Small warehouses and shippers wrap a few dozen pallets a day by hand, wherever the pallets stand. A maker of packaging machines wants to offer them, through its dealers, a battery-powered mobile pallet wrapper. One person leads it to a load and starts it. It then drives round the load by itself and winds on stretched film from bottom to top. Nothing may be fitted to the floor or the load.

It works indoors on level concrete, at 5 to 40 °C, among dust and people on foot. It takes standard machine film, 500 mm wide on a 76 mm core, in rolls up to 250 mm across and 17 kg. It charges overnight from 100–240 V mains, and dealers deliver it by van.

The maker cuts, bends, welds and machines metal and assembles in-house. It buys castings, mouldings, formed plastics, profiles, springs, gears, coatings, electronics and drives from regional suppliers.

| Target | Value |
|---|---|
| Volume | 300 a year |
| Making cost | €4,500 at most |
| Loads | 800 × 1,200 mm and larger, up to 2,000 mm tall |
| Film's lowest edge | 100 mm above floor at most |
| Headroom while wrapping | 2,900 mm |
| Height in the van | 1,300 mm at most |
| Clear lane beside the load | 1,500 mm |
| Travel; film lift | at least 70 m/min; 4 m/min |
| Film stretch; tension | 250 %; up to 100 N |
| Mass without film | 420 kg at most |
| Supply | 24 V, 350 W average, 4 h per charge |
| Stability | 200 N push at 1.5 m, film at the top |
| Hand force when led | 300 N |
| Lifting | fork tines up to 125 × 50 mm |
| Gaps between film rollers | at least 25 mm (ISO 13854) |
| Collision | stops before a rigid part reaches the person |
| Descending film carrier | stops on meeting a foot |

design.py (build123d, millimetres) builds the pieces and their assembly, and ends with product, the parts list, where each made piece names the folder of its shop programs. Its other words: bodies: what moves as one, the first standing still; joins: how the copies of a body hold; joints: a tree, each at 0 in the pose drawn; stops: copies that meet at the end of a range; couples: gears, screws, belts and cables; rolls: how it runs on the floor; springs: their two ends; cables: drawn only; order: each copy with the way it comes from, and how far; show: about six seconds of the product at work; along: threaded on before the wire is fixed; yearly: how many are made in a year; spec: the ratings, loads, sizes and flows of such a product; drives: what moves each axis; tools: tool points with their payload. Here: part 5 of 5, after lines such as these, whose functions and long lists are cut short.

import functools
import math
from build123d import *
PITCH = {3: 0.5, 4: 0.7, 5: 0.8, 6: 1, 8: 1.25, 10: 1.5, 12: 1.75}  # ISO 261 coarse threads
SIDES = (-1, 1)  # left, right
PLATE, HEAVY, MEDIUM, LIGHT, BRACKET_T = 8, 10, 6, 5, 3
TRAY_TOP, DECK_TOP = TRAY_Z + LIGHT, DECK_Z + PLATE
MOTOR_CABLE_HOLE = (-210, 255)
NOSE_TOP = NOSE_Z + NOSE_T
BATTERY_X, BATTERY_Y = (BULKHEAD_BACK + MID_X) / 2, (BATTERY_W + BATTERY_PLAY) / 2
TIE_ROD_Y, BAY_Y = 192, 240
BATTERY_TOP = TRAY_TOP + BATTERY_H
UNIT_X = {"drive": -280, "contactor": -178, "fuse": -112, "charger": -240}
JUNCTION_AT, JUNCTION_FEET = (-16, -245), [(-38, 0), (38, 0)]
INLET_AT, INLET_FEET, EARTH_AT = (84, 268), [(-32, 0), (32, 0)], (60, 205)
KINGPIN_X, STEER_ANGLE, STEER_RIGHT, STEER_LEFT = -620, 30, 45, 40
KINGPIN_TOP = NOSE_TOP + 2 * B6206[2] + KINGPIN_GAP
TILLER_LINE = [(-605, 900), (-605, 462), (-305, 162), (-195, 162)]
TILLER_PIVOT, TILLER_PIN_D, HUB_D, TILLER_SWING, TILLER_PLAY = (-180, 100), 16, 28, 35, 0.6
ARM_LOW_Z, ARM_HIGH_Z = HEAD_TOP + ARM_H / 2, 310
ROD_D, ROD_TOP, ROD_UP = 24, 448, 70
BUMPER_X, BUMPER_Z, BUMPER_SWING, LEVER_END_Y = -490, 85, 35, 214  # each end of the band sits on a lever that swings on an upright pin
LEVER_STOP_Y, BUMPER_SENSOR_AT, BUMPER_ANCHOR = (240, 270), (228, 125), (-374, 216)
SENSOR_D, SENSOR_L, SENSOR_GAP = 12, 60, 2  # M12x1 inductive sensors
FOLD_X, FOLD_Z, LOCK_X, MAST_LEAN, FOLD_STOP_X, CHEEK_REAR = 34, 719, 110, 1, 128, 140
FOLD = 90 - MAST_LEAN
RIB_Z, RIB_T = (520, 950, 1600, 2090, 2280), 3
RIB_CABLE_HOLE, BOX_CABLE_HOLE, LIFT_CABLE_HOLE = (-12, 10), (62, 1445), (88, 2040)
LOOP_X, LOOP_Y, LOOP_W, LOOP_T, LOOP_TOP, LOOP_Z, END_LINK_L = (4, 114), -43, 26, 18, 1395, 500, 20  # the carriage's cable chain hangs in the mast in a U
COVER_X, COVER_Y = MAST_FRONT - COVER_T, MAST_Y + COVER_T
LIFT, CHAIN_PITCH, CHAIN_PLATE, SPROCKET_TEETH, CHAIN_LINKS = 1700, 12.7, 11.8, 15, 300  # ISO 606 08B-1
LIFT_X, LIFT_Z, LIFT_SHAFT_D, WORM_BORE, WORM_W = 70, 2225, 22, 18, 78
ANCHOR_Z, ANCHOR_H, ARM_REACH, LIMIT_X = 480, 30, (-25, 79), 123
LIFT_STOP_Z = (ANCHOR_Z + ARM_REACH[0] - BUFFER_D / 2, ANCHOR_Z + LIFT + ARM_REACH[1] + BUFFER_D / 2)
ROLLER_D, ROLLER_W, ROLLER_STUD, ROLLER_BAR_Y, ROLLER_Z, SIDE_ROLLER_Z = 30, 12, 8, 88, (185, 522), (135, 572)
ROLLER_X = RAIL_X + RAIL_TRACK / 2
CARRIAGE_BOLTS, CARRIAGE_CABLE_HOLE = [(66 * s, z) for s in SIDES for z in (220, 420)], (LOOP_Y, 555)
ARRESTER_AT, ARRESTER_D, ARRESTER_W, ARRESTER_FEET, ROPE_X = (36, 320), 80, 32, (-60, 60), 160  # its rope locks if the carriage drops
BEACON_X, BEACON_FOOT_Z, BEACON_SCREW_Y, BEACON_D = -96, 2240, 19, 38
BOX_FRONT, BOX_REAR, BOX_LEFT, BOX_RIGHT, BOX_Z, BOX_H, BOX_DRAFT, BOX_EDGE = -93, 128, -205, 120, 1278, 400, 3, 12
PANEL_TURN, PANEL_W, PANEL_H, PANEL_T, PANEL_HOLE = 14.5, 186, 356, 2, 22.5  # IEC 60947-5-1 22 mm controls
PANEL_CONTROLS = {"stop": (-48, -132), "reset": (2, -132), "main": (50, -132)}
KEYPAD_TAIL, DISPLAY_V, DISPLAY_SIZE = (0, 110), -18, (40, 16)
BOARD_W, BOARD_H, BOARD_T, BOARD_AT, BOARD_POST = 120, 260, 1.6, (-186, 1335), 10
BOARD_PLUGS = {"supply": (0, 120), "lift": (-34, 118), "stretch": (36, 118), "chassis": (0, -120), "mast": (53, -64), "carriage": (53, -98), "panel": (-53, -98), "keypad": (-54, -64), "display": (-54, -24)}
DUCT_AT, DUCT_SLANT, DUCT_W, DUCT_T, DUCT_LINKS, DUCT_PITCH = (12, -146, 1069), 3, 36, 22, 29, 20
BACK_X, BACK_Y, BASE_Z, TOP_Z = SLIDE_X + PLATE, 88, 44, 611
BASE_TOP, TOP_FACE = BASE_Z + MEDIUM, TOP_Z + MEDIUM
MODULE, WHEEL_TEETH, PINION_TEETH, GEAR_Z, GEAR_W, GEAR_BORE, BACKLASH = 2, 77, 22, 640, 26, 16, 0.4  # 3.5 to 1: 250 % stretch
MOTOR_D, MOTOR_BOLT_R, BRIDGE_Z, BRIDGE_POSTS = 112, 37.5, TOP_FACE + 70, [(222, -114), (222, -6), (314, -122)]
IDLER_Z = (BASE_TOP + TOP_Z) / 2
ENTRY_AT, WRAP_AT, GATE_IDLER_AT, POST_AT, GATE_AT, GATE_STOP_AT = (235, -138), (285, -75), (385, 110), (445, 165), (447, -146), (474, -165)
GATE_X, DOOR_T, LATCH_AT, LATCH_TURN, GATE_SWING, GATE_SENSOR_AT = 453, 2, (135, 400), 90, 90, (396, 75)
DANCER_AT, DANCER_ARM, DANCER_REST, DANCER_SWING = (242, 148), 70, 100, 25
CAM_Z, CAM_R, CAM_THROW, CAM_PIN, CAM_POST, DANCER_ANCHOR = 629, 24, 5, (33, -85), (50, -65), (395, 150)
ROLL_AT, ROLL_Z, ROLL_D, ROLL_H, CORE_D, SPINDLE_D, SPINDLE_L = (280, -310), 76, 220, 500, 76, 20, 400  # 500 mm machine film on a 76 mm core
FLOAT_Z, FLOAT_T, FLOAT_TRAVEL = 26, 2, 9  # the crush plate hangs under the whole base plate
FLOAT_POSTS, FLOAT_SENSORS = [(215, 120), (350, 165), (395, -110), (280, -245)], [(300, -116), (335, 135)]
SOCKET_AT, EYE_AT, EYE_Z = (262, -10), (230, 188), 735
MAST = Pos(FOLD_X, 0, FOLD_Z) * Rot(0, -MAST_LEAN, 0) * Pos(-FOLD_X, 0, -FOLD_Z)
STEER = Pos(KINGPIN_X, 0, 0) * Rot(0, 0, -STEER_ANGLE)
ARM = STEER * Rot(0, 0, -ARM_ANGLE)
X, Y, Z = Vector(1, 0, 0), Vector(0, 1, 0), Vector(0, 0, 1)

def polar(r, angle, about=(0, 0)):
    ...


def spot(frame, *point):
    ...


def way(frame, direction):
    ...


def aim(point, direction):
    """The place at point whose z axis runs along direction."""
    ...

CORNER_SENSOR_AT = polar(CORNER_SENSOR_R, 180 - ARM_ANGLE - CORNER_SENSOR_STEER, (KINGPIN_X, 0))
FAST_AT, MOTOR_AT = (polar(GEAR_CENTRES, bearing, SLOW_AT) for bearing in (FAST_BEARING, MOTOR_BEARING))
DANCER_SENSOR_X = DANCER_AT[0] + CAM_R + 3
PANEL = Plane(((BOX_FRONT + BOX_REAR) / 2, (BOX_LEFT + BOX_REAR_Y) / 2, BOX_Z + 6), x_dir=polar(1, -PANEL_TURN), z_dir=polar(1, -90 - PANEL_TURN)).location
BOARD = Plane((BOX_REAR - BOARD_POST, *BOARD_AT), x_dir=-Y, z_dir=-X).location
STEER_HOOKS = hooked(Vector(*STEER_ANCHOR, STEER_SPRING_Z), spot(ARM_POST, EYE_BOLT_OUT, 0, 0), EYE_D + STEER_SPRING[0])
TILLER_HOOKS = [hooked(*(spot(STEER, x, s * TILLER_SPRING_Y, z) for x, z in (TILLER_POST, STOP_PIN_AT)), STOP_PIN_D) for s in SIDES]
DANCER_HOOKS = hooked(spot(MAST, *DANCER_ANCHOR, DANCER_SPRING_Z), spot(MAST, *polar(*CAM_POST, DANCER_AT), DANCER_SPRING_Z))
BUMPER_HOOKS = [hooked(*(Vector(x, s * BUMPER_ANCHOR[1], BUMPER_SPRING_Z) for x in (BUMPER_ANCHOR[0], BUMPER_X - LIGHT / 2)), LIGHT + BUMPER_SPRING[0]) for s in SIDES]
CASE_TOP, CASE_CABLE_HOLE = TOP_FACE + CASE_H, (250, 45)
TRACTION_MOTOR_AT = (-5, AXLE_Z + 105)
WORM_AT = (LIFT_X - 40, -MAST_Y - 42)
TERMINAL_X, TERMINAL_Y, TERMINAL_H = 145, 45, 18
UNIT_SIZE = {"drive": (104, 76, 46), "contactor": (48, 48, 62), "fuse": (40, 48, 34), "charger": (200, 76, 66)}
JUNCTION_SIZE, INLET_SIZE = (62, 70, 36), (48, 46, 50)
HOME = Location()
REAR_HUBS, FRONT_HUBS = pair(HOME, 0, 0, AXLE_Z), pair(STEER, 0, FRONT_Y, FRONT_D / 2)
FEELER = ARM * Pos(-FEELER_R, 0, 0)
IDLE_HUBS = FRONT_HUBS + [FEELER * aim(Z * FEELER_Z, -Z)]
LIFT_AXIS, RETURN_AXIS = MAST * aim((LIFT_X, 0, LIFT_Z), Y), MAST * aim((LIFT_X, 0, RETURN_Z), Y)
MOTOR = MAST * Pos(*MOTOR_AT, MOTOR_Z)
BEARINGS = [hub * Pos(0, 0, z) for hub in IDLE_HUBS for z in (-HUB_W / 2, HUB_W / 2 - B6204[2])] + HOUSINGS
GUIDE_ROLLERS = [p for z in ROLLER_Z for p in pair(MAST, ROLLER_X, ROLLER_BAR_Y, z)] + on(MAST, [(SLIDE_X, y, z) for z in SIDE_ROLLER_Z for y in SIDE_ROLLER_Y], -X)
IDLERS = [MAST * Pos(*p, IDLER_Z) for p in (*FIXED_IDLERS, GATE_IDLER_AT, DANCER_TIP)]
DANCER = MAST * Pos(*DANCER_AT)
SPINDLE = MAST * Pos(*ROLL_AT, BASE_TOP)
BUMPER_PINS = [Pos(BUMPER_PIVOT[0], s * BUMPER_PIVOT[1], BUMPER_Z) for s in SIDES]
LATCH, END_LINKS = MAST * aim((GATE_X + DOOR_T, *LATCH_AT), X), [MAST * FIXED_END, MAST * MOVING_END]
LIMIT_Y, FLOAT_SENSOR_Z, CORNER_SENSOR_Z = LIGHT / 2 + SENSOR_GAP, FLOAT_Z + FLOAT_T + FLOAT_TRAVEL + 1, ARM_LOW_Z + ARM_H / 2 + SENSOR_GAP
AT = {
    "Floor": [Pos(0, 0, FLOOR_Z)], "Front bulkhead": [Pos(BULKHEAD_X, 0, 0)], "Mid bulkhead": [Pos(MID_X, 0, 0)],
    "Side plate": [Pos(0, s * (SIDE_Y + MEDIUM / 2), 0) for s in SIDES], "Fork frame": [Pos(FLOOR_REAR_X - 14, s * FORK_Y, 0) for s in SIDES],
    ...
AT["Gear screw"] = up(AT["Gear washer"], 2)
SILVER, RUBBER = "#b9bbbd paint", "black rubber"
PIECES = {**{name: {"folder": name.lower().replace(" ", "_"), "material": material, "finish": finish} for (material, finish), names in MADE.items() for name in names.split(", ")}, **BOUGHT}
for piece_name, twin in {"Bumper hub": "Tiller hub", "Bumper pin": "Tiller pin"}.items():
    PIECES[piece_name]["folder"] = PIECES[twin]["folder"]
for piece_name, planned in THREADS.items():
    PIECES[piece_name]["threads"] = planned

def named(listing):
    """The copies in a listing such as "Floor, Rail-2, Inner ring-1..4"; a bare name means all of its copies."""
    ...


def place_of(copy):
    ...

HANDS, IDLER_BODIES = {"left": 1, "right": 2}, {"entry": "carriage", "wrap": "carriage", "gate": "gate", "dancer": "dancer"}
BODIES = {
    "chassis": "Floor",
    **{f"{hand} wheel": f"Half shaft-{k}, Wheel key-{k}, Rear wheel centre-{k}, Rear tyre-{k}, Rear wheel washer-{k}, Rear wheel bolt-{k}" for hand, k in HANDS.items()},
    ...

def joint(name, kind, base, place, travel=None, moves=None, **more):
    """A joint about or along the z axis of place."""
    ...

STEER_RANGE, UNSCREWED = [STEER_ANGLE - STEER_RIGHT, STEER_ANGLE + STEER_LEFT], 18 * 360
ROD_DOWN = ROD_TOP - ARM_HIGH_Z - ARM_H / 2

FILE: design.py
JOINTS = [
    *(joint(f"{hand} wheel", "hinge", "chassis", aim(AT["Rear tyre"][k - 1].position, -Y)) for hand, k in HANDS.items()),
    joint("steer", "hinge", "chassis", STEER * Pos(0, 0, NOSE_TOP), STEER_RANGE, "steering head", holds_by="load"),
    *(joint(f"{hand} front wheel", "hinge", "steering head", aim(FRONT_HUBS[k - 1].position, way(STEER, -Y))) for hand, k in HANDS.items()),
    joint("tiller", "hinge", "steering head", AT["Tiller pin"][0], [0, TILLER_SWING]),  # past centre at both ends: its weight keeps it forward, its springs keep it back
    joint("feeler clamp", "screw", "steering head", AT["Clamp knob"][0], [0, 28 * 360], "clamp knob", pitch=PITCH[8], comes_out=True),
    joint("feeler height", "slide", "steering head", FEELER * Pos(0, 0, ARM_HIGH_Z), [-ROD_DOWN, ROD_UP], "feeler rod", after={"feeler clamp": 360}, holds_by=["Clamp knob-1", "Feeler rod-1"]),
    joint("feeler wheel", "hinge", "feeler rod", IDLE_HUBS[2]),
    *(joint(f"{hand} bumper", "hinge", "chassis", aim(BUMPER_PINS[k - 1].position, -Z * SIDES[k - 1]), [0, BUMPER_SWING], flexes="Bumper band-1") for hand, k in HANDS.items()),
    joint("fold", "hinge", "chassis", aim((FOLD_X, 0, FOLD_Z), -Y), [0, FOLD], "mast", after={"left lock bolt": UNSCREWED, "right lock bolt": UNSCREWED, "steer": STEER_RANGE[0]}, holds_by=["Lock bolt-1", "Mast cheek-1"]),
    *(joint(f"{hand} lock bolt", "screw", "mast", AT["Lock bolt"][k - 1], [0, UNSCREWED], pitch=PITCH[12], comes_out=True) for hand, k in HANDS.items()),
    joint("lift", "slide", "mast", MAST * Pos(ROLLER_X, 0, ANCHOR_Z), [0, LIFT], "carriage"),
    joint("lift shaft", "hinge", "mast", LIFT_AXIS), joint("return sprocket", "hinge", "mast", RETURN_AXIS),
    *(joint(f"guide roller {k}", "hinge", "carriage", place * Pos(0, 0, 3 + ROLLER_W / 2)) for k, place in enumerate(GUIDE_ROLLERS, 1)),
    joint("stretch motor", "hinge", "carriage", MOTOR), joint("slow roller", "hinge", "carriage", AT["Roller tube"][0]), joint("fast roller", "hinge", "carriage", AT["Roller tube"][1]),
    joint("gate", "hinge", "carriage", MAST * Pos(*GATE_AT, IDLER_Z), [-GATE_SWING, 0], after={"gate knob": LATCH_TURN}, holds_by=["Latch cam-1", "Corner post-1"]),
    joint("gate knob", "hinge", "gate", LATCH, [0, LATCH_TURN]),  # the cam's weight turns it shut
    joint("dancer", "hinge", "carriage", DANCER * Pos(0, 0, IDLER_Z), [-DANCER_SWING, 0]),
    *(joint(f"{where} idler", "hinge", base, place) for (where, base), place in zip(IDLER_BODIES.items(), IDLERS)),
    joint("crush plate", "slide", "carriage", AT["Crush bush"][0] * Pos(0, 0, FLOAT_Z), [0, FLOAT_TRAVEL], holds_by="load"),
    joint("film roll", "hinge", "carriage", AT["Roll tube"][0])]

STOPS = [("steer", STEER_RANGE[0], "Feeler arm, Steering buffer"), ("steer", STEER_RANGE[1], "Feeler arm, Buffer-1"),
         ("tiller", 0, "Stop roller-1, Head cheek-1"), ("tiller", TILLER_SWING, "Stop roller-1, Head cheek-1"),
         ("feeler height", -ROD_DOWN, "Rod knob, Feeler arm"), ("feeler height", ROD_UP, "Rod stop, Feeler arm"),
         ("left bumper", 0, "Bumper bracket-1, Bumper lug-1"), ("right bumper", 0, "Bumper bracket-2, Bumper lug-3"), *(("gate knob", at, "Gate knob, Latch housing") for at in (0, LATCH_TURN)),
         ("fold", 0, "Left channel, Deck"), ("fold", FOLD, "Hinge pad-1, Fold stop-1"), ("lift", 0, "Chain arm, Buffer-2"), ("lift", LIFT, "Chain arm, Buffer-3"),
         ("gate", 0, "Gate door, Corner post"), ("gate", -GATE_SWING, "Lower gate arm, Gate stop"), ("dancer", 0, "Dancer cam, Cam stop"), ("dancer", -DANCER_SWING, "Dancer cam, Cam stop"),
         ("crush plate", 0, "Crush washer-1, Base plate"), ("crush plate", FLOAT_TRAVEL, "Crush bush-1, Base plate")]


# Joins

def joined(kind, *pairs):
    """Each pair is two listings: one copy is joined to all of the other listing, or equal numbers one to one."""
    found = []
    for first, second in ((named(a), named(b)) for a, b in pairs):
        found += [[a, b, kind] for a, b in zip(first * (len(second) // len(first)), second)]
    return found


LEFT_NUTS, RIGHT_NUTS = "Rail nut-1..8, Mount nut-1..2, Cover nut-1..2, Web nut", "Rail nut-9..16, Mount nut-3..4, Cover nut-3..4"
JOINS = joined(
    "weld", ("Floor", "Front bulkhead, Mid bulkhead, Side plate, Fork frame, Fork stop, Skid, Left skirt, Right skirt, Anchor post-3..4"),
    ("Front bulkhead", "Side plate, Battery tray, Nose plate, Nose gusset, Left skirt, Right skirt, Bumper lug"), ("Mast cheek", "Fold stop"), ("Bumper bracket", "Bumper hub"),
    ("Mid bulkhead", "Side plate, Battery tray, Deck, Spring lug"), ("Battery tray", "Side plate, Battery guide, Weld nut-1..2"), ("Deck", "Side plate, Mast cheek, Hood post"), ("Nose plate", "Nose gusset, Buffer post-1, Steering buffer post"),
    ("Side plate", "Fork frame"), ("Fork frame", "Skid"), ("Chain guard", "Mast rib"), ("Stop strap", "Buffer post-2..3"),
    ("Head plate", "Kingpin, Head cheek"), ("Front axle", "Head cheek"), ("Tiller tube", "Tiller plate, Tiller cap, Handle loop"), ("Tiller hub", "Tiller plate"), ("Feeler arm", "Arm end, Arm post, Arm sleeve"),
    ("Left channel", "Mast rib, Hinge pad-1, Cover bracket, Cable bracket"), ("Right channel", "Mast rib, Hinge pad-2, Sensor lug"), ("Slide plate", "Roller bar, Chain arm, Cable arm"), ("Chain arm", "Chain anchor"),
    ("Spring lug", "Anchor post-1"), ("Top plate", "Cover tab, Anchor post-2, Cam stop"), ("Back plate", "Weld nut-3..6"),
    ("Gate shaft", "Lower gate arm, Upper gate arm"), ("Gate door", "Lower gate arm, Upper gate arm"), ("Dancer shaft", "Dancer arm")
) + joined(
    "glue", ("Hood", "Hood hanger"), ("Control box", "Pocket, Panel strip"), ("Panel", "Keypad"), ("Roller tube", "Roller sleeve"), ("Buffer post", "Buffer"), ("Front bulkhead", "Hood pad"),
    ("Steering buffer post", "Steering buffer")
) + joined(
    "press", ("Base plate", "Shaft bush-1..2"), ("Top plate", "Shaft bush-3..4"), ("Feeler rod", "Rod stop"), ("Cross pin", "Dancer cam, Dancer shaft"), ("Box back", "Board standoff-1..8"),
    ("Panel", "Board standoff-9..10"), ("Base plate", "Housing dowel-1..4"), ("Top plate", "Housing dowel-5..8"), ("Roller tube", "Upper journal, Lower journal"),
    *((f"Idler tube-{k}", f"Idler cap-{2 * k - 1}..{2 * k}") for k in range(1, len(IDLERS) + 1)),
    ("Left channel", LEFT_NUTS), ("Right channel", RIGHT_NUTS), ("Left channel", "Gearmotor nut"), ("Right channel", "Lift bearing nut"),
    ("Front cover", "Beacon nut"), ("Cover bracket", "Motor cover nut"), ("Side guard", "Guard nut, Hinge guard nut"),
    ("Box bracket-1", "Box nut-1..2"), ("Box bracket-2", "Box nut-3..4"),
    ("Front wheel centre-1", "Outer ring-1..2"), ("Front wheel centre-2", "Outer ring-3..4"), ("Feeler wheel centre", "Outer ring-5..6"),
    ("Lift shaft", "Inner ring-7"), ("Lower journal", "Inner ring-8..9"), ("Upper journal", "Inner ring-10..11"),
    ("Mast rib-3..4", "Large grommet-1..2"), ("Left channel", "Large grommet-3, Small grommet-1"), ("Back plate", "Large grommet-4"), ("Gear cover", "Small grommet-2"),
    ("Mid bulkhead", "Large grommet-5"), ("Kingpin", "Kingpin grommet")
) + joined("rests", ("Lower core plug", "Film core"), ("Battery tray", "Battery"))


def spring(copy, base, moving, ends):
    return {"copy": copy, "from": [base, list(ends[0])], "to": [moving, list(ends[1])]}


SPRINGS = [spring("Steering spring-1", "chassis", "steering head", STEER_HOOKS), spring("Dancer spring-1", "carriage", "dancer", DANCER_HOOKS),
           *(spring(f"Tiller spring-{k}", "steering head", "tiller", ends) for k, ends in enumerate(TILLER_HOOKS, 1)),
           *(spring(f"Bumper spring-{k}", "chassis", f"{hand} bumper", BUMPER_HOOKS[k - 1]) for hand, k in HANDS.items())]

# Supply and wiring
# Traction rail: two 12 V 90 Ah batteries in series, 24 V, 50 A fuse, 10 mm2; fuse - contactor - traction drive (70 A) - motor (17 A, 40 A peak) and brake (0.6 A), 6 mm2.
# Control rail: 24 V from the fuse box through the junction box's 40 A fuse and the main switch to the controller board, and back to the traction drive's minus, 6 mm2; 34 A peak.
# Logic rail: 5 V 1 A from the board's converter, also for the display; a divider gives the battery's voltage.  Charging: 24 V 12 A from the on-board charger, whose contact inhibits travel.
# Mains, for the charger alone: 100 to 240 V, 4 A, through the fused inlet and a three-core lead; the inlet's earth also goes to its own screw in the deck.
# Lift motor (7 A, limited to 14 A): 15 A fuse, two 16 A reversing relays, a MOSFET and a shunt with its amplifier on the board, 2.5 mm2.  Its brake (0.4 A) lifts while one of the relays is in;
# the brake, the pulse sensor and both limit sensors go to the mast plug.
# Stretch motor (10 A, limited to 20 A): 20 A fuse, a 30 A relay, a MOSFET and a shunt with its amplifier on the board, 2.5 mm2, through the mast's cable chain and two poles each way of the carriage connector.
# Dancer sensor, gate sensor: carriage connector - the mast's cable chain - carriage plug on the board.  Beacon and beeper: mast plug.
# Bumper sensors, corner sensor, tiller buttons, charger contact, contactor coil and the traction drive's commands: junction box - cable duct - chassis plug.
# The coils of the contactor and of all motor relays are fed through the stop button's first contact and a safety relay, which the reset button pulls in and which then holds itself.
# The stop button's second contact, either bumper sensor or a broken wire drops it: all drives lose power, and both brakes fall in.
# Without the microcontroller, too, the open gate drops the stretch relay, the crush plate or the lower limit the down relay, and the upper limit the up relay.

FRAMES = {"chassis": HOME, "steering head": STEER, "tiller": STEER, "mast": MAST, "carriage": MAST}


def cable(d, *route, finish=RUBBER):
    """A cable over corners, rounded at four diameters; a body's name in the route holds for the corners after it."""
    corners, body = [], None
    for entry in route:
        if isinstance(entry, str):
            body = entry
        else:
            corners.append((body, spot(FRAMES[body], *entry)))
    legs = [b - a for (_, a), (_, b) in zip(corners, corners[1:])]
    through = [(*corners[0], legs[0])]
    for (body, p), a, b in zip(corners[1:], legs, legs[1:]):
        reach = min(4 * d * math.tan(math.radians(a.get_angle(b) / 2)) + 1, 0.49 * a.length, 0.49 * b.length)
        through += [(body, p - a.normalized() * reach, a), (body, p + b.normalized() * reach, b)]
    return {"d": d, "finish": finish, "through": [[body, list(p), list(along.normalized())] for body, p, along in through + [(*corners[-1], legs[-1])]]}


def arch(start, end, z):
    return start, (*start[:2], z), (*end[:2], z), end


def terminal(end, side):
    return BATTERY_X + end * TERMINAL_X, side * (BATTERY_Y + TERMINAL_Y), BATTERY_TOP + TERMINAL_H


def unit_top(unit, x, y):
    return UNIT_X[unit] + x, (BAY_Y if unit == "charger" else -BAY_Y) + y, TRAY_TOP + UNIT_SIZE[unit][2]


def junction(x, y):
    return JUNCTION_AT[0] + x, JUNCTION_AT[1] + y, DECK_TOP + JUNCTION_SIZE[2]


def to_junction(x, y, z):
    return (*junction(x, y)[:2], z), junction(x, y)


def from_plug(name, out, along=0):
    u, v = BOARD_PLUGS[name]
    return [tuple(spot(BOARD, u + along, v, z)) for z in (BOARD_T, out)]


def behind_panel(name, x=0):
    u, v = PANEL_CONTROLS[name]
    return [tuple(spot(PANEL, u + x, v, z)) for z in (PANEL_T - 40 + 1.5 * (name == "stop"), -72)]


def up_the_chain(x):
    foot = polar(DUCT_LINKS * DUCT_PITCH + 45, -90 - DUCT_SLANT, (DUCT_AT[0] + x, DUCT_AT[2]))
    return "mast", (foot[0], DUCT_AT[1], foot[1]), (DUCT_AT[0] + x + 2, DUCT_AT[1], DUCT_AT[2] + 38)


def into_mast(plug, x, z, along=0):
    """From a plug on the board through the hole in the mast's left side."""
    start, out = from_plug(plug, BOX_REAR - BOARD_POST - BOX_CABLE_HOLE[0] - x, along)
    return "mast", start, out, *([(out[0], -160, BOX_CABLE_HOLE[1] + z)] if abs(out[2] - BOX_CABLE_HOLE[1] - z) > 1 else []), (out[0], -75, BOX_CABLE_HOLE[1] + z)


def up_the_ribs(x, y, z):
    x, y = RIB_CABLE_HOLE[0] + x, RIB_CABLE_HOLE[1] + y
    return (x, -75, BOX_CABLE_HOLE[1] + 25), (x, y, RIB_Z[2] - 60), (x, y, z)


def hanging_loop(dy, out):
    """Down and up the mast's cable chain, through the slide and to the carriage's plug."""
    y, (front, rear), foot, z = LOOP_Y + dy, LOOP_X, LOOP_Z - (LOOP_X[1] - LOOP_X[0]) / 2, CARRIAGE_CABLE_HOLE[1] - 5
    bend = [polar((rear - front) / 2 / math.cos(math.pi / 8), 202.5 + 45 * k, ((front + rear) / 2, LOOP_Z)) for k in range(4)]
    return ((front, y, BOX_CABLE_HOLE[1] + dy), *((u, y, v) for u, v in bend), "carriage", (rear, y, z), (out, y, z), (out, y, foot), *to_plug(dy, 0, foot))


def to_plug(dx, dy, z):
    return (SOCKET_AT[0] + dx, SOCKET_AT[1] + dy, z), (SOCKET_AT[0] + dx, SOCKET_AT[1] + dy, PLUG_FOOT)


def from_socket(dx, dy):
    return "carriage", (SOCKET_AT[0] + dx, SOCKET_AT[1] + dy, SOCKET_TOP), (SOCKET_AT[0] + dx, SOCKET_AT[1] + dy, 645)


def from_crush_sensor(k, dx, dy):
    """Up out of a crush sensor, and down again to pass under the film."""
    x, y = FLOAT_SENSORS[k]
    return *arch((x, y, FLOAT_SENSOR_Z + SENSOR_L), (x + dx, y + dy, 0), FLOAT_SENSOR_Z + SENSOR_L + 25)[:3], (x + dx, y + dy, BASE_TOP + 12)


def limit_cable(z, x):
    tail, rise = LIMIT_Y + SENSOR_L, 25 if z < BOX_CABLE_HOLE[1] else -25
    return (-22, -75, BOX_CABLE_HOLE[1] - rise / 2), (-22, -5, BOX_CABLE_HOLE[1] - rise), (x, 38, BOX_CABLE_HOLE[1] - 4 * rise), (x, 38, z + rise), (70, 84, z), (LIMIT_X, 84, z), (LIMIT_X, tail, z)


def slack_loop(x, y, dy):
    """From the junction box round a loop on the deck, which pays out when the mast is folded."""
    return junction(x, y), (*junction(x, y)[:2], 450 + dy), (70 + dy, -275 + dy, 445 + dy), (80 - dy, -175 - dy, 342), (-66 + dy, -180 - dy, 340), (-66 + dy, -150, 395)


RED, GREY = "#b02018 plastic", "grey plastic"
SOCKET_TOP, PLUG_FOOT = TOP_Z + 12, TOP_Z - 52
BUMPER_TAILS = [[(x, s * BUMPER_SENSOR_AT[0], BUMPER_SENSOR_AT[1]) for x in (BUMPER_X + SENSOR_GAP + SENSOR_L, -385)] for s in SIDES]
CABLES = [
    cable(8, "chassis", *arch(terminal(-1, -1), terminal(-1, 1), 395)),
    cable(8, "chassis", *arch(terminal(1, -1), unit_top("fuse", 5, -14), 400), finish=RED),
    cable(8, "chassis", *arch(unit_top("fuse", -4, 0), unit_top("contactor", 6, 0), 200), finish=RED),
    cable(8, "chassis", *arch(unit_top("contactor", -12, 0), unit_top("drive", 32, 0), 200), finish=RED),
    cable(8, "chassis", *arch(terminal(1, 1), unit_top("drive", 12, 0), 425)),
    cable(12, "chassis", unit_top("drive", -20, 26), (*unit_top("drive", -20, 26)[:2], MOTOR_CABLE_HOLE[1]), (TRACTION_MOTOR_AT[0] - 52, *MOTOR_CABLE_HOLE)),
    cable(4, "chassis", *arch(unit_top("charger", 40, -30), terminal(1, 1), 380)),
    cable(4, "chassis", *arch(unit_top("charger", 25, -30), unit_top("fuse", -14, 16), 410), finish=RED),
    cable(4, "chassis", *arch(unit_top("charger", 55, -30), junction(-20, 25), 388), finish=GREY),
    cable(5, "chassis", *arch(unit_top("fuse", 12, 10), junction(-20, 10), 392), finish=RED),
    cable(5, "chassis", *arch(unit_top("drive", 12, -14), junction(-22, -8), 412)),
    cable(7, "chassis", (INLET_AT[0] - INLET_SIZE[0] / 2, INLET_AT[1], 362), (10, INLET_AT[1], 362), (-60, 208, 352), (*unit_top("charger", 85, -30)[:2], 352), unit_top("charger", 85, -30)),
    cable(3, "chassis", (INLET_AT[0] - INLET_SIZE[0] / 2, INLET_AT[1] - 14, 345), (25, INLET_AT[1] - 14, 345), (20, EARTH_AT[1], DECK_TOP + 3), (EARTH_AT[0] - 16, EARTH_AT[1], DECK_TOP + 3), finish="#8fb81e plastic"),
    cable(8, "chassis", *arch(unit_top("drive", -40, -20), junction(0, -22), 420), finish=GREY),
    cable(4, "chassis", *arch(unit_top("contactor", 0, -18), junction(-22, -26), 385), finish=GREY),
    cable(4, "chassis", *BUMPER_TAILS[0], (-385, -BUMPER_SENSOR_AT[0], 404), *to_junction(-12, -10, 404), finish=GREY),
    cable(4, "chassis", *BUMPER_TAILS[1], (-385, BUMPER_SENSOR_AT[0], 170), (-375, 198, 210), (-375, 198, 375), (-375, -212, 375), *to_junction(-8, 28, 384), finish=GREY),
    cable(4, "chassis", *((*CORNER_SENSOR_AT, z) for z in (CORNER_SENSOR_Z + SENSOR_L, 380)), (-520, 135, 400), (-470, 125, 436), (-365, 115, 436), (-365, -190, 425), *to_junction(-2, 18, 425), finish=GREY),

    cable(5, "tiller", (TILLER_LINE[0][0], 0, TILLER_LINE[0][1] + LIGHT - 30), *((x, 0, z) for x, z in TILLER_LINE[1:3]), (-200, 0, TILLER_LINE[3][1]), "steering head", (-60, 0, 135), (0, 0, 150),
          (0, 0, KINGPIN_TOP + 50), "chassis", (-520, -40, 436), (-415, -50, 436), (-350, -205, 412), (-300, -205, 368), (-130, -205, 368), *to_junction(4, 28, 395), finish=GREY),
    cable(11, "chassis", *slack_loop(18, -10, 0), *up_the_chain(-6), (8, -150, 1190), *behind_panel("main", -5)[::-1]),
    cable(10, "chassis", *slack_loop(18, 14, 14), *up_the_chain(5), (45, -146, 1150), (45, -186, BOARD_AT[1] + BOARD_PLUGS["chassis"][1]), from_plug("chassis", 0)[0], finish=GREY),
    cable(11, "mast", *behind_panel("main", 5), (62, -165, 1250), *from_plug("supply", 56)[::-1]),
    cable(4, "mast", *behind_panel("stop"), *from_plug("panel", 70, -3)[::-1], finish=GREY),
    cable(4, "mast", *behind_panel("reset"), *from_plug("panel", 60, 3)[::-1], finish=GREY),
    cable(1, "mast", *(tuple(spot(PANEL, *KEYPAD_TAIL, z)) for z in (PANEL_T, -30)), *from_plug("keypad", 30)[::-1], finish=GREY),
    cable(3, "mast", *(tuple(spot(PANEL, 0, DISPLAY_V, z)) for z in (PANEL_T - BOARD_POST - BOARD_T, -40)), *from_plug("display", 30)[::-1], finish=GREY),
    cable(8, *into_mast("lift", -8, 6), *up_the_ribs(6, 0, 1900), (-10, -72, 1970), (LIFT_CABLE_HOLE[0], -72, LIFT_CABLE_HOLE[1] - 3), (LIFT_CABLE_HOLE[0], -145, LIFT_CABLE_HOLE[1] - 3), (WORM_AT[0] + 38, WORM_AT[1], LIFT_CABLE_HOLE[1] - 3)),
    cable(4, *into_mast("mast", 2, 12, -2), *up_the_ribs(-3, -7, 1930), (-18, -80, 1995), (LIFT_CABLE_HOLE[0], -80, LIFT_CABLE_HOLE[1] + 5), (LIFT_CABLE_HOLE[0], WORM_AT[1], LIFT_CABLE_HOLE[1] + 5),
          (LIFT_CABLE_HOLE[0], WORM_AT[1], LIFT_Z - 50), finish=GREY),
    cable(5, *into_mast("mast", 10, 8, 2), *up_the_ribs(-4, 6, 2150), (-10, 0, BEACON_FOOT_Z), (COVER_X, 0, BEACON_FOOT_Z), finish=GREY),
    cable(4, *into_mast("mast", -12, -4, -1), *limit_cable(ANCHOR_Z, 30), finish=GREY),
    cable(4, *into_mast("mast", 0, 2, 1), *limit_cable(ANCHOR_Z + LIFT, 30), finish=GREY),
    cable(8, *into_mast("stretch", -2, -10), *hanging_loop(-4, 232)),
    cable(6, *into_mast("carriage", 9, -4), *hanging_loop(4.5, 220), finish=GREY),
    cable(4, "carriage", *from_crush_sensor(0, 35, 0), (320, -60, BASE_TOP + 12), (262, -32, BASE_TOP + 12), (240, 20, BASE_TOP + 12), (240, 105, BASE_TOP + 12), *from_crush_sensor(1, -35, 0)[::-1], finish=GREY),
    cable(4, "carriage", *from_crush_sensor(1, -30, -10), (215, 80, BASE_TOP + 14), (205, 70, 130), (205, 70, 430), *to_plug(0, 6, 500), finish=GREY),
    cable(7, *from_socket(-3, 0), (CASE_CABLE_HOLE[0], CASE_CABLE_HOLE[1] - 3, 670), (CASE_CABLE_HOLE[0], CASE_CABLE_HOLE[1] - 3, 730), (MOTOR_AT[0], 40, 860), (MOTOR_AT[0], MOTOR_AT[1] + MOTOR_D / 2, 860)),
    cable(4, *from_socket(-2, 6), (CASE_CABLE_HOLE[0], CASE_CABLE_HOLE[1] + 5, 678), (CASE_CABLE_HOLE[0], CASE_CABLE_HOLE[1] + 5, EYE_Z), (EYE_AT[0], 110, EYE_Z), (EYE_AT[0], EYE_AT[1] + 25 - SENSOR_L, EYE_Z), finish=GREY),
    cable(4, *from_socket(4, 4), (268, 30, 684), (345, 115, 684), (362, 120, 650), (362, DANCER_AT[1] - 12, CAM_Z + 2), (348, DANCER_AT[1], CAM_Z + 6), (DANCER_SENSOR_X + SENSOR_L, DANCER_AT[1], CAM_Z + 6), finish=GREY),
    cable(4, *from_socket(5, -3), (276, 24, 678), (300, 30, 692), (*GATE_SENSOR_AT, 692), (*GATE_SENSOR_AT, TOP_Z - 0.5 + SENSOR_L), finish=GREY),
    cable(4, "carriage", (ROPE_X, ARRESTER_AT[0], ARRESTER_AT[1] + 13), "mast", (ROPE_X, ARRESTER_AT[0], LIFT_STOP_Z[1] - 32), finish="steel")]  # the arrester's rope


# Order of assembly

def first(listing):
    return [{"put": [listing] if listing.startswith("@") else named(listing)}]


def put(listing, move, frame=HOME):
    """A step that comes in from the far end of move, or of a list of moves, given in frame."""
    what = [listing] if listing.startswith("@") else named(listing)
    if isinstance(move, list):
        return [{"put": what, "path": [list(way(frame, m)) for m in move]}]
    return [{"put": what, "from": list(way(frame, move.normalized())), "travel": move.length}]


def each(listing, move=Z * 60):
    """Steps for copies that come in along move in their own frames, as screws do; those that move alike go in together."""
    alike = {}
    for copy in named(listing):
        alike.setdefault(tuple(round(v, 2) for v in way(place_of(copy), move)), []).append(copy)
    return [put(", ".join(batch), move, place_of(batch[0]))[0] for batch in alike.values()]


def group(name, steps, move, frame=HOME):
    return [{"group": name, "steps": steps}, *put("@" + name, move, frame)]


def bearing(k, move):
    return put(f"Inner ring-{k}, Outer ring-{k}", move, BEARINGS[k - 1])


def idle_wheel(k, centre):
    steps = first(centre) + bearing(2 * k - 1, -Z * 60) + each(f"Wheel spacer-{k}", Z * 80) + bearing(2 * k, Z * 60)
    return group(f"idle wheel {k}", steps, Z * 120, IDLE_HUBS[k - 1]) + each(f"End washer-{k}") + each(f"End bolt-{k}")


def housed_bearing(k, move, frame):
    return group(f"housed bearing {k}", first(f"Bearing housing-{k}") + bearing(6 + k, -Z * 40), move, frame)


def channel(hand, s, nuts):
    """A side of the mast with its clinch nuts, which come in from its open side."""
    return first(f"{hand} channel") + [put(copy, [way(MAST.inverse() * place_of(copy), Z * 10), -Y * s * 150], MAST)[0] for copy in named(nuts)]


def stop_strap(k):
    steps = first(f"Stop strap-{k}") + each(f"Buffer post-{k + 1}") + each(f"Buffer-{k + 1}")
    return group(f"lift stop {k}", steps, X * 80, MAST) + each(f"Strap screw-{2 * k - 1}..{2 * k}")


def idler(k, move):
    return group(f"idler {k}", first(f"Idler tube-{k}") + each(f"Idler cap-{2 * k - 1}..{2 * k}, Idler cone-{2 * k - 1}..{2 * k}") + each(f"Idler rod-{k}", Z * 600), move, MAST)


def drum(k):
    steps = first(f"Roller tube-{k}") + each(f"Upper journal-{k}") + each(f"Lower journal-{k}", -Z * 60) + each(f"Roller sleeve-{k}", Z * 650)
    return group(f"roller {k}", steps, Z * 650, MAST)


def bumper_lever(k):
    return group(f"bumper lever {k}", first(f"Bumper bracket-{k}") + each(f"Bumper hub-{k}", Z * 120), Z * 150)


CHASSIS_STEPS = (
    first("Floor") + each("Anchor post-3..4") + put("Fork stop", Z * 100) + put("Mid bulkhead, Front bulkhead", Z * 350) + put("Side plate", Z * 350) + put("Fork frame", X * 100) + put("Skid", X * 100) + put("Battery tray", Z * 300)
    + put("Deck, Battery guide, Weld nut-1..2", Z * 300) + put("Nose plate, Bumper lug", -X * 100) + put("Nose gusset, Mast cheek, Hood post", Z * 100) + put("Fold stop", Z * 60) + put("Spring lug", Z * 60 - X * 60)
    + put("Left skirt", -Y * 100) + put("Right skirt", Y * 100) + each("Anchor post-1", Z * 120) + each("Buffer post-1, Steering buffer post") + each("Bumper sensor", -Z * 100) + each("Sensor nut-1..2", -Z * 80)
    + each("Corner sensor", Z * 100) + each("Sensor nut-9") + each("Buffer-1, Steering buffer") + put("Large grommet-5", X * 300) + put("Bumper spring", -X * 200)
    + put("Transaxle, Half shaft", X * 300) + put("Axle shim", X * 300) + each("Transaxle bolt", Z * 100) + each("Wheel key", X * 200)
    + each("Rear wheel centre, Rear tyre", Z * 100) + each("Rear wheel washer") + each("Rear wheel bolt"))

STEERING_STEPS = (
    group("kingpin bearings", first("Kingpin housing") + put("Kingpin inner ring-2, Kingpin outer ring-2", -Z * 100) + put("Inner spacer, Outer spacer", -Z * 100)
          + put("Kingpin inner ring-1, Kingpin outer ring-1", -Z * 60), Z * 150) + each("Kingpin housing screw", Z * 150)
    + group("head", first("Head plate") + put("Kingpin", Z * 60) + put("Head cheek", -Z * 60) + each("Front axle", Z * 260) + put("Kingpin grommet-2", [-Z * 20, X * 150], STEER) + each("Spring post-1..2, Cheek screw")
            + group("arm", first("Feeler arm") + put("Arm end", -X * 40, ARM) + put("Arm post, Arm sleeve", Z * 40) + each("Eye bolt", X * 120) + each("Eye bolt nut", Z * 100), Z * 160) + each("Arm bolt", Z * 150)
            + idle_wheel(1, "Front wheel centre-1, Front tyre-1") + idle_wheel(2, "Front wheel centre-2, Front tyre-2"), -Z * 360) + each("Kingpin nut") + each("Kingpin grommet-1")
    + group("tiller", first("Tiller tube") + put("Tiller plate-1", -Y * 60, STEER) + put("Tiller plate-2", Y * 60, STEER) + each("Tiller bolt", Z * 80) + each("Tiller nut") + each("Tiller hub", Z * 120) + put("Tiller cap", Z * 40)
            + each("Handle loop", Y * 60) + each("Tiller buttons"), -X * 400, STEER)
    + each("Tiller pin", Z * 200) + each("Tiller pin clip", -X * 60) + each("Stop pin", Z * 220) + each("Stop roller", Z * 80) + each("Stop pin clip", -X * 60) + put("Tiller spring", Z * 40 - X * 60, STEER)
    + group("bumper", first("Bumper band") + bumper_lever(1) + bumper_lever(2) + each("Band screw") + each("Band nut", Z * 30), -X * 900) + each("Bumper pin", Z * 200) + each("Bumper pin clip", -X * 60)
    + put("Steering spring", [-X * 4 + Y * 30, Z * 0.5 - X * 30, Y * 150])
    + each("Feeler rod", Z * 300) + each("Rod stop") + each("Rod knob") + each("Clamp knob", Z * 80) + idle_wheel(3, "Feeler wheel centre, Feeler tyre"))

POWER_STEPS = (put("Traction drive, Contactor, Fuse box, Charger, Junction box, Mains inlet, Earth lug", Z * 300) + each("Unit screw, Earth screw", Z * 300) + put("Battery-1", Z * 400) + put("Battery-2", Z * 400) + each("Tie rod", Z * 300)
               + each("Battery clamp") + each("Tie rod nut") + each("Hood pad"))

CARRIAGE_STEPS = (
    first("Slide plate") + put("Roller bar, Chain arm, Cable arm", -X * 60, MAST) + put("Chain anchor, End link", -X * 40, MAST) + each("End link screw-3..4") + each("Roller stud, Guide roller")
    + group("back plate", first("Back plate") + put("Weld nut-3..6", X * 60, MAST), X * 100, MAST) + each("Carriage screw", Z * 100) + put("Load arrester, Large grommet-4", X * 100, MAST) + each("Arrester screw", Z * 100)
    + group("base", first("Base plate") + each("Shaft bush-1..2", -Z * 40) + each("Housing dowel-1..4") + housed_bearing(2, Z * 60, MAST) + housed_bearing(3, Z * 60, MAST) + each("Housing screw-1..6, Gate stop")
            + each("Crush sensor", Z * 80) + each("Sensor nut-5..6", Z * 80) + put("Roll spindle", Z * 100, MAST) + each("Spindle bolt"), [-Z * 100, X * 350], MAST)
    + put("Corner post, Idler spacer-1..2", Z * 100, MAST)
    + group("side guard", first("Side guard") + put("Guard nut-1..2", [Z * 10, Y * 60], MAST) + put("Guard nut-3..4", [-Z * 10, Y * 60], MAST)
            + each("Hinge guard nut") + each("Hinge guard", -Y * 60) + each("Hinge guard screw"), Z * 650, MAST)
    + each("Base screw, Guard screw-1..2") + idler(1, Z * 600) + idler(2, Z * 600) + put("Idler spacer-3..4", Z * 60, MAST) + each("Rod screw-1..2")
    + drum(1) + drum(2)  # an anvil backs each lower inner ring through the base plate, before the crush plate covers it
    + each("Crush bush", -Z * 60) + each("Crush plate", -Z * 60) + each("Crush screw") + each("Crush washer", Z * 650) + each("Crush nut", Z * 650)
    + group("gate", first("Gate shaft") + put("Lower gate arm", -Z * 60, MAST) + put("Upper gate arm", Z * 60, MAST) + put("Gate door", X * 60, MAST) + idler(3, -X * 100) + each("Idler screw-1..2")
            + each("Latch housing, Gate knob") + each("Control nut-4", Z * 20) + each("Latch cam", -Z * 10) + each("Latch screw", Z * 14), Z * 650, MAST)
    + group("dancer", first("Dancer shaft") + put("Dancer arm-1", -Z * 60, MAST) + put("Dancer arm-2", Z * 80, MAST) + idler(4, Y * 100) + each("Idler screw-3..4"), Z * 650, MAST)
    + group("top plate", first("Top plate") + put("Cover tab, Anchor post-2, Cam stop", Z * 60, MAST) + each("Shaft bush-3..4", -Z * 40) + each("Housing dowel-5..8") + each("Carriage socket, Carriage plug", -Z * 60), Z * 100, MAST)
    + each("Top screw, Guard screw-3..4, Rod screw-3..4") + housed_bearing(4, Z * 100, MAST) + housed_bearing(5, Z * 100, MAST) + each("Housing screw-7..12", Z * 80)
    + each("Gear key-1..2", X * 30) + group("gear wheel", first("Gear hub") + each("Gear wheel", -Z * 60) + each("Wheel screw"), Z * 60, MAST) + each("Pinion-1") + each("Gear washer-1..2") + each("Gear screw-1..2")
    + each("Dancer cam") + each("Cross pin", Z * 100) + each("Spring post-3") + put("Dancer spring", Z * 60, MAST) + each("Gate sensor", Z * 100) + each("Sensor nut-7", Z * 100)
    + group("dancer sensor", first("Sensor bracket") + each("Dancer sensor", -Z * 60) + each("Sensor nut-8", -Z * 60), [Y * 80], MAST)
    + put("Eye bracket", Z * 60, MAST) + each("Bracket screw", Z * 160) + each("Bridge pillar, Cover pillar")
    + group("stretch drive", first("Motor bridge") + each("Stretch gearhead, Stretch motor, Brush end, Brush cap, Motor shaft", Z * 100) + each("Motor screw") + each("Gear key-3", X * 100)
            + each("Pinion-2", -Z * 60) + each("Gear washer-3") + each("Gear screw-3"), Z * 120, MAST) + each("Bridge screw", Z * 260)
    + put("Gear cover", Z * 350, MAST) + each("Gear cover screw", Z * 260) + each("Tab screw") + each("Small grommet-2", Z * 260) + each("Photocell", -Z * 80) + each("Photocell nut")
    + group("roll holder", first("Roll tube") + each("Lower core plug", -Z * 60) + each("Upper core plug") + each("Plug screw"), Z * 450, MAST) + each("End washer-4") + each("End bolt-4"))

MAST_STEPS = (
    channel("Right", 1, RIGHT_NUTS) + put("Sensor lug, Mast rib", -Y * 150, MAST) + group("left channel", channel("Left", -1, LEFT_NUTS) + put("Cable bracket", Y * 100, MAST), -Y * 150, MAST)
    + group("cover bracket", first("Cover bracket") + each("Motor cover nut"), -Y * 60, MAST) + put("Hinge pad-1", -Y * 60, MAST) + put("Hinge pad-2", Y * 60, MAST)
    + put("Chain guard", X * 150, MAST) + put("Gearmotor nut", [Y * 60, -X * 250], MAST) + put("Lift bearing nut", [-Y * 60, -X * 250], MAST) + put("Large grommet-1..2", [Z * 20, -X * 250], MAST)
    + put("Small grommet-1", [Y * 65, -X * 250], MAST) + put("Sensor", [Y * 28, -X * 135, -Y * 60, -X * 150], MAST) + put("Sensor nut-3..4", [Y * 40, -X * 125, -Y * 60, -X * 150], MAST)
    + [{"put": named("Cable chain"), "in_place": "threaded"}] + each("End link screw-1..2", Z * 200) + housed_bearing(1, Y * 60, MAST) + each("Lift bearing screw")
    + group("lift shaft", first("Lift shaft") + each("Lift key", X * 30) + each("Drive sprocket", Z * 160) + each("Sprocket set screw", Z * 30), -Y * 300, MAST)
    + put("Lift gearmotor, Worm wheel", -Y * 120, MAST) + each("Gearmotor screw", Z * 120) + each("Gear washer-4") + each("Gear screw-4")
    + group("return axle", first("Return axle") + put("Return sprocket, Return bearing", Y * 150, MAST) + each("Return spacer", Z * 130), -Z * 400, MAST)
    + each("Tension screw") + [{"put": named("Chain"), "in_place": "threaded"}]
    + put("Rail", X * 80, MAST) + each("Rail screw") + stop_strap(1) + group("carriage", CARRIAGE_STEPS, Z * 2300, MAST) + stop_strap(2) + each("Rope eye") + each("Rope eye screw")
    + each("Chain link", -X * 200) + each("Chain link screw", Z * 200) + group("front cover", first("Front cover") + each("Beacon nut", Z * 100), -X * 120, MAST) + each("Cover screw")
    + group("electronics", first("Box back") + each("Board standoff-1..8", -Z * 30) + each("Controller board", Z * 150) + each("Board screw-1..8", Z * 150), -Y * 100, MAST) + each("Box back screw, Large grommet-3", Z * 200)
    + [step for k in (1, 2) for step in group(f"box bracket {k}", first(f"Box bracket-{k}") + each(f"Box nut-{2 * k - 1}..{2 * k}"), -X * 60, MAST)] + each("Mount screw")
    + group("control box", first("Control box") + put("Panel strip", [way(PANEL, -Z * 20), X * 300], MAST), -X * 300, MAST) + each("Box screw") + put("Pocket", -X * 60, MAST)
    + put("Motor cover", -Y * 260, MAST) + each("Motor cover screw") + put("Mast cap", Z * 100, MAST) + each("Cap screw")
    + put("Beacon foot, Beacon lens, Beacon beeper", -X * 80, MAST) + each("Beacon screw"))

PANEL_STEPS = (first("Panel") + each("Board standoff-9..10", -Z * 30) + each("Display", -Z * 30) + each("Board screw-9..10") + each("Keypad") + each("Legend plate")
               + each("Stop button, Reset button, Main switch", Z * 80) + each("Control nut-1..3"))

ORDER = (CHASSIS_STEPS + POWER_STEPS + STEERING_STEPS + group("mast", MAST_STEPS, Z * 700, MAST) + each("Pivot bush") + each("Pivot bolt") + each("Lock bolt")
         + put("Cable duct", -Y * 200, MAST) + each("Duct screw", Z * 200) + group("panel", PANEL_STEPS, Z * 100, MAST * PANEL) + each("Panel screw")
         + group("hood", first("Hood") + put("Hood hanger", -Z * 400), [Z * 380, -X * 330, -Y * 900]) + each("Hood screw", Z * 100) + put("Film, Film core", Z * 600, MAST))

LIFT_RATIO = 360 / SPROCKET_TEETH / CHAIN_PITCH  # degrees of the shaft for each mm of lift
product = {
    "name": "Self-propelled pallet stretch wrapper",
    "yearly": 300,
    "pieces": PIECES,
    "bodies": {body: named(listing) for body, listing in BODIES.items()},
    "joins": JOINS,
    "joints": JOINTS,
    "stops": [{"joint": name, "at": at, "between": named(listing)} for name, at, listing in STOPS],
    "couples": [
        {"follows": "lift shaft", "drive": "lift", "ratio": -LIFT_RATIO, "between": ["Drive sprocket-1", "Chain link-1"], "belt": "Chain-1"},
        {"follows": "return sprocket", "drive": "lift shaft", "between": ["Return sprocket-1", "Drive sprocket-1"], "belt": "Chain-1"},
        {"follows": "slow roller", "drive": "stretch motor", "ratio": -PINION_TEETH / WHEEL_TEETH, "between": ["Gear wheel-1", "Pinion-2"]},
        {"follows": "fast roller", "drive": "slow roller", "ratio": -WHEEL_TEETH / PINION_TEETH, "between": ["Pinion-1", "Gear wheel-1"]}],
    "drives": [
        # One motor and one brake serve both wheels through the differential; each wheel is listed with half of the torque
        *({"joint": f"{hand} wheel", "by": ["Transaxle-1", f"Half shaft-{k}"], "rated": 13, "peak": 30, "speed": 510, "brake": True} for hand, k in HANDS.items()),
        {"joint": "lift", "by": ["Lift gearmotor-1", "Worm wheel-1"], "rated": 720, "peak": 1500, "speed": 83, "brake": True},
        {"joint": "stretch motor", "by": ["Stretch gearhead-1", "Motor shaft-1"], "rated": 4.8, "peak": 9.6, "speed": 2160}],
    "tools": [{"on": "Lower core plug-1", "at": list(spot(SPINDLE, 0, 0, ROLL_H / 2)), "payload_kg": 17}],
    # The steered front pair rolls too, and the differential lets the rear wheels part in a bend
    "rolls": {"along": [-1, 0, 0], "driven_by": "left wheel", "wheels": [[f"{hand} wheel", f"Rear tyre-{k}"] for hand, k in HANDS.items()]},
    "springs": SPRINGS,
    "cables": CABLES,
    "order": ORDER,
    "show": [
        {"move": {"steer": STEER_ANGLE, "tiller": TILLER_SWING}, "seconds": 1},
        {"move": {"left wheel": 300, "left front wheel": 450, "right front wheel": 450, "lift": LIFT, "stretch motor": -1260, "film roll": -115, "dancer": -DANCER_SWING / 2, "feeler wheel": 240}, "seconds": 2.5, "steady": True},
        {"move": {"left wheel": 600, "left front wheel": 900, "right front wheel": 900, "lift": 0, "stretch motor": -2520, "film roll": -230, "feeler wheel": 480, "steer": 0}, "seconds": 2.5, "steady": True}],
    "spec": {"size": [None, None, 2410], "grams": 370000, "volts": 24, "watts": 350,
             "loads": [{"joint": "tiller", "newtons": 300}, {"on": "Idler tube-4", "newtons": 190, "way": [1, 0, 0]}]},  # a hand on the tiller; both strands of film at 100 N
}
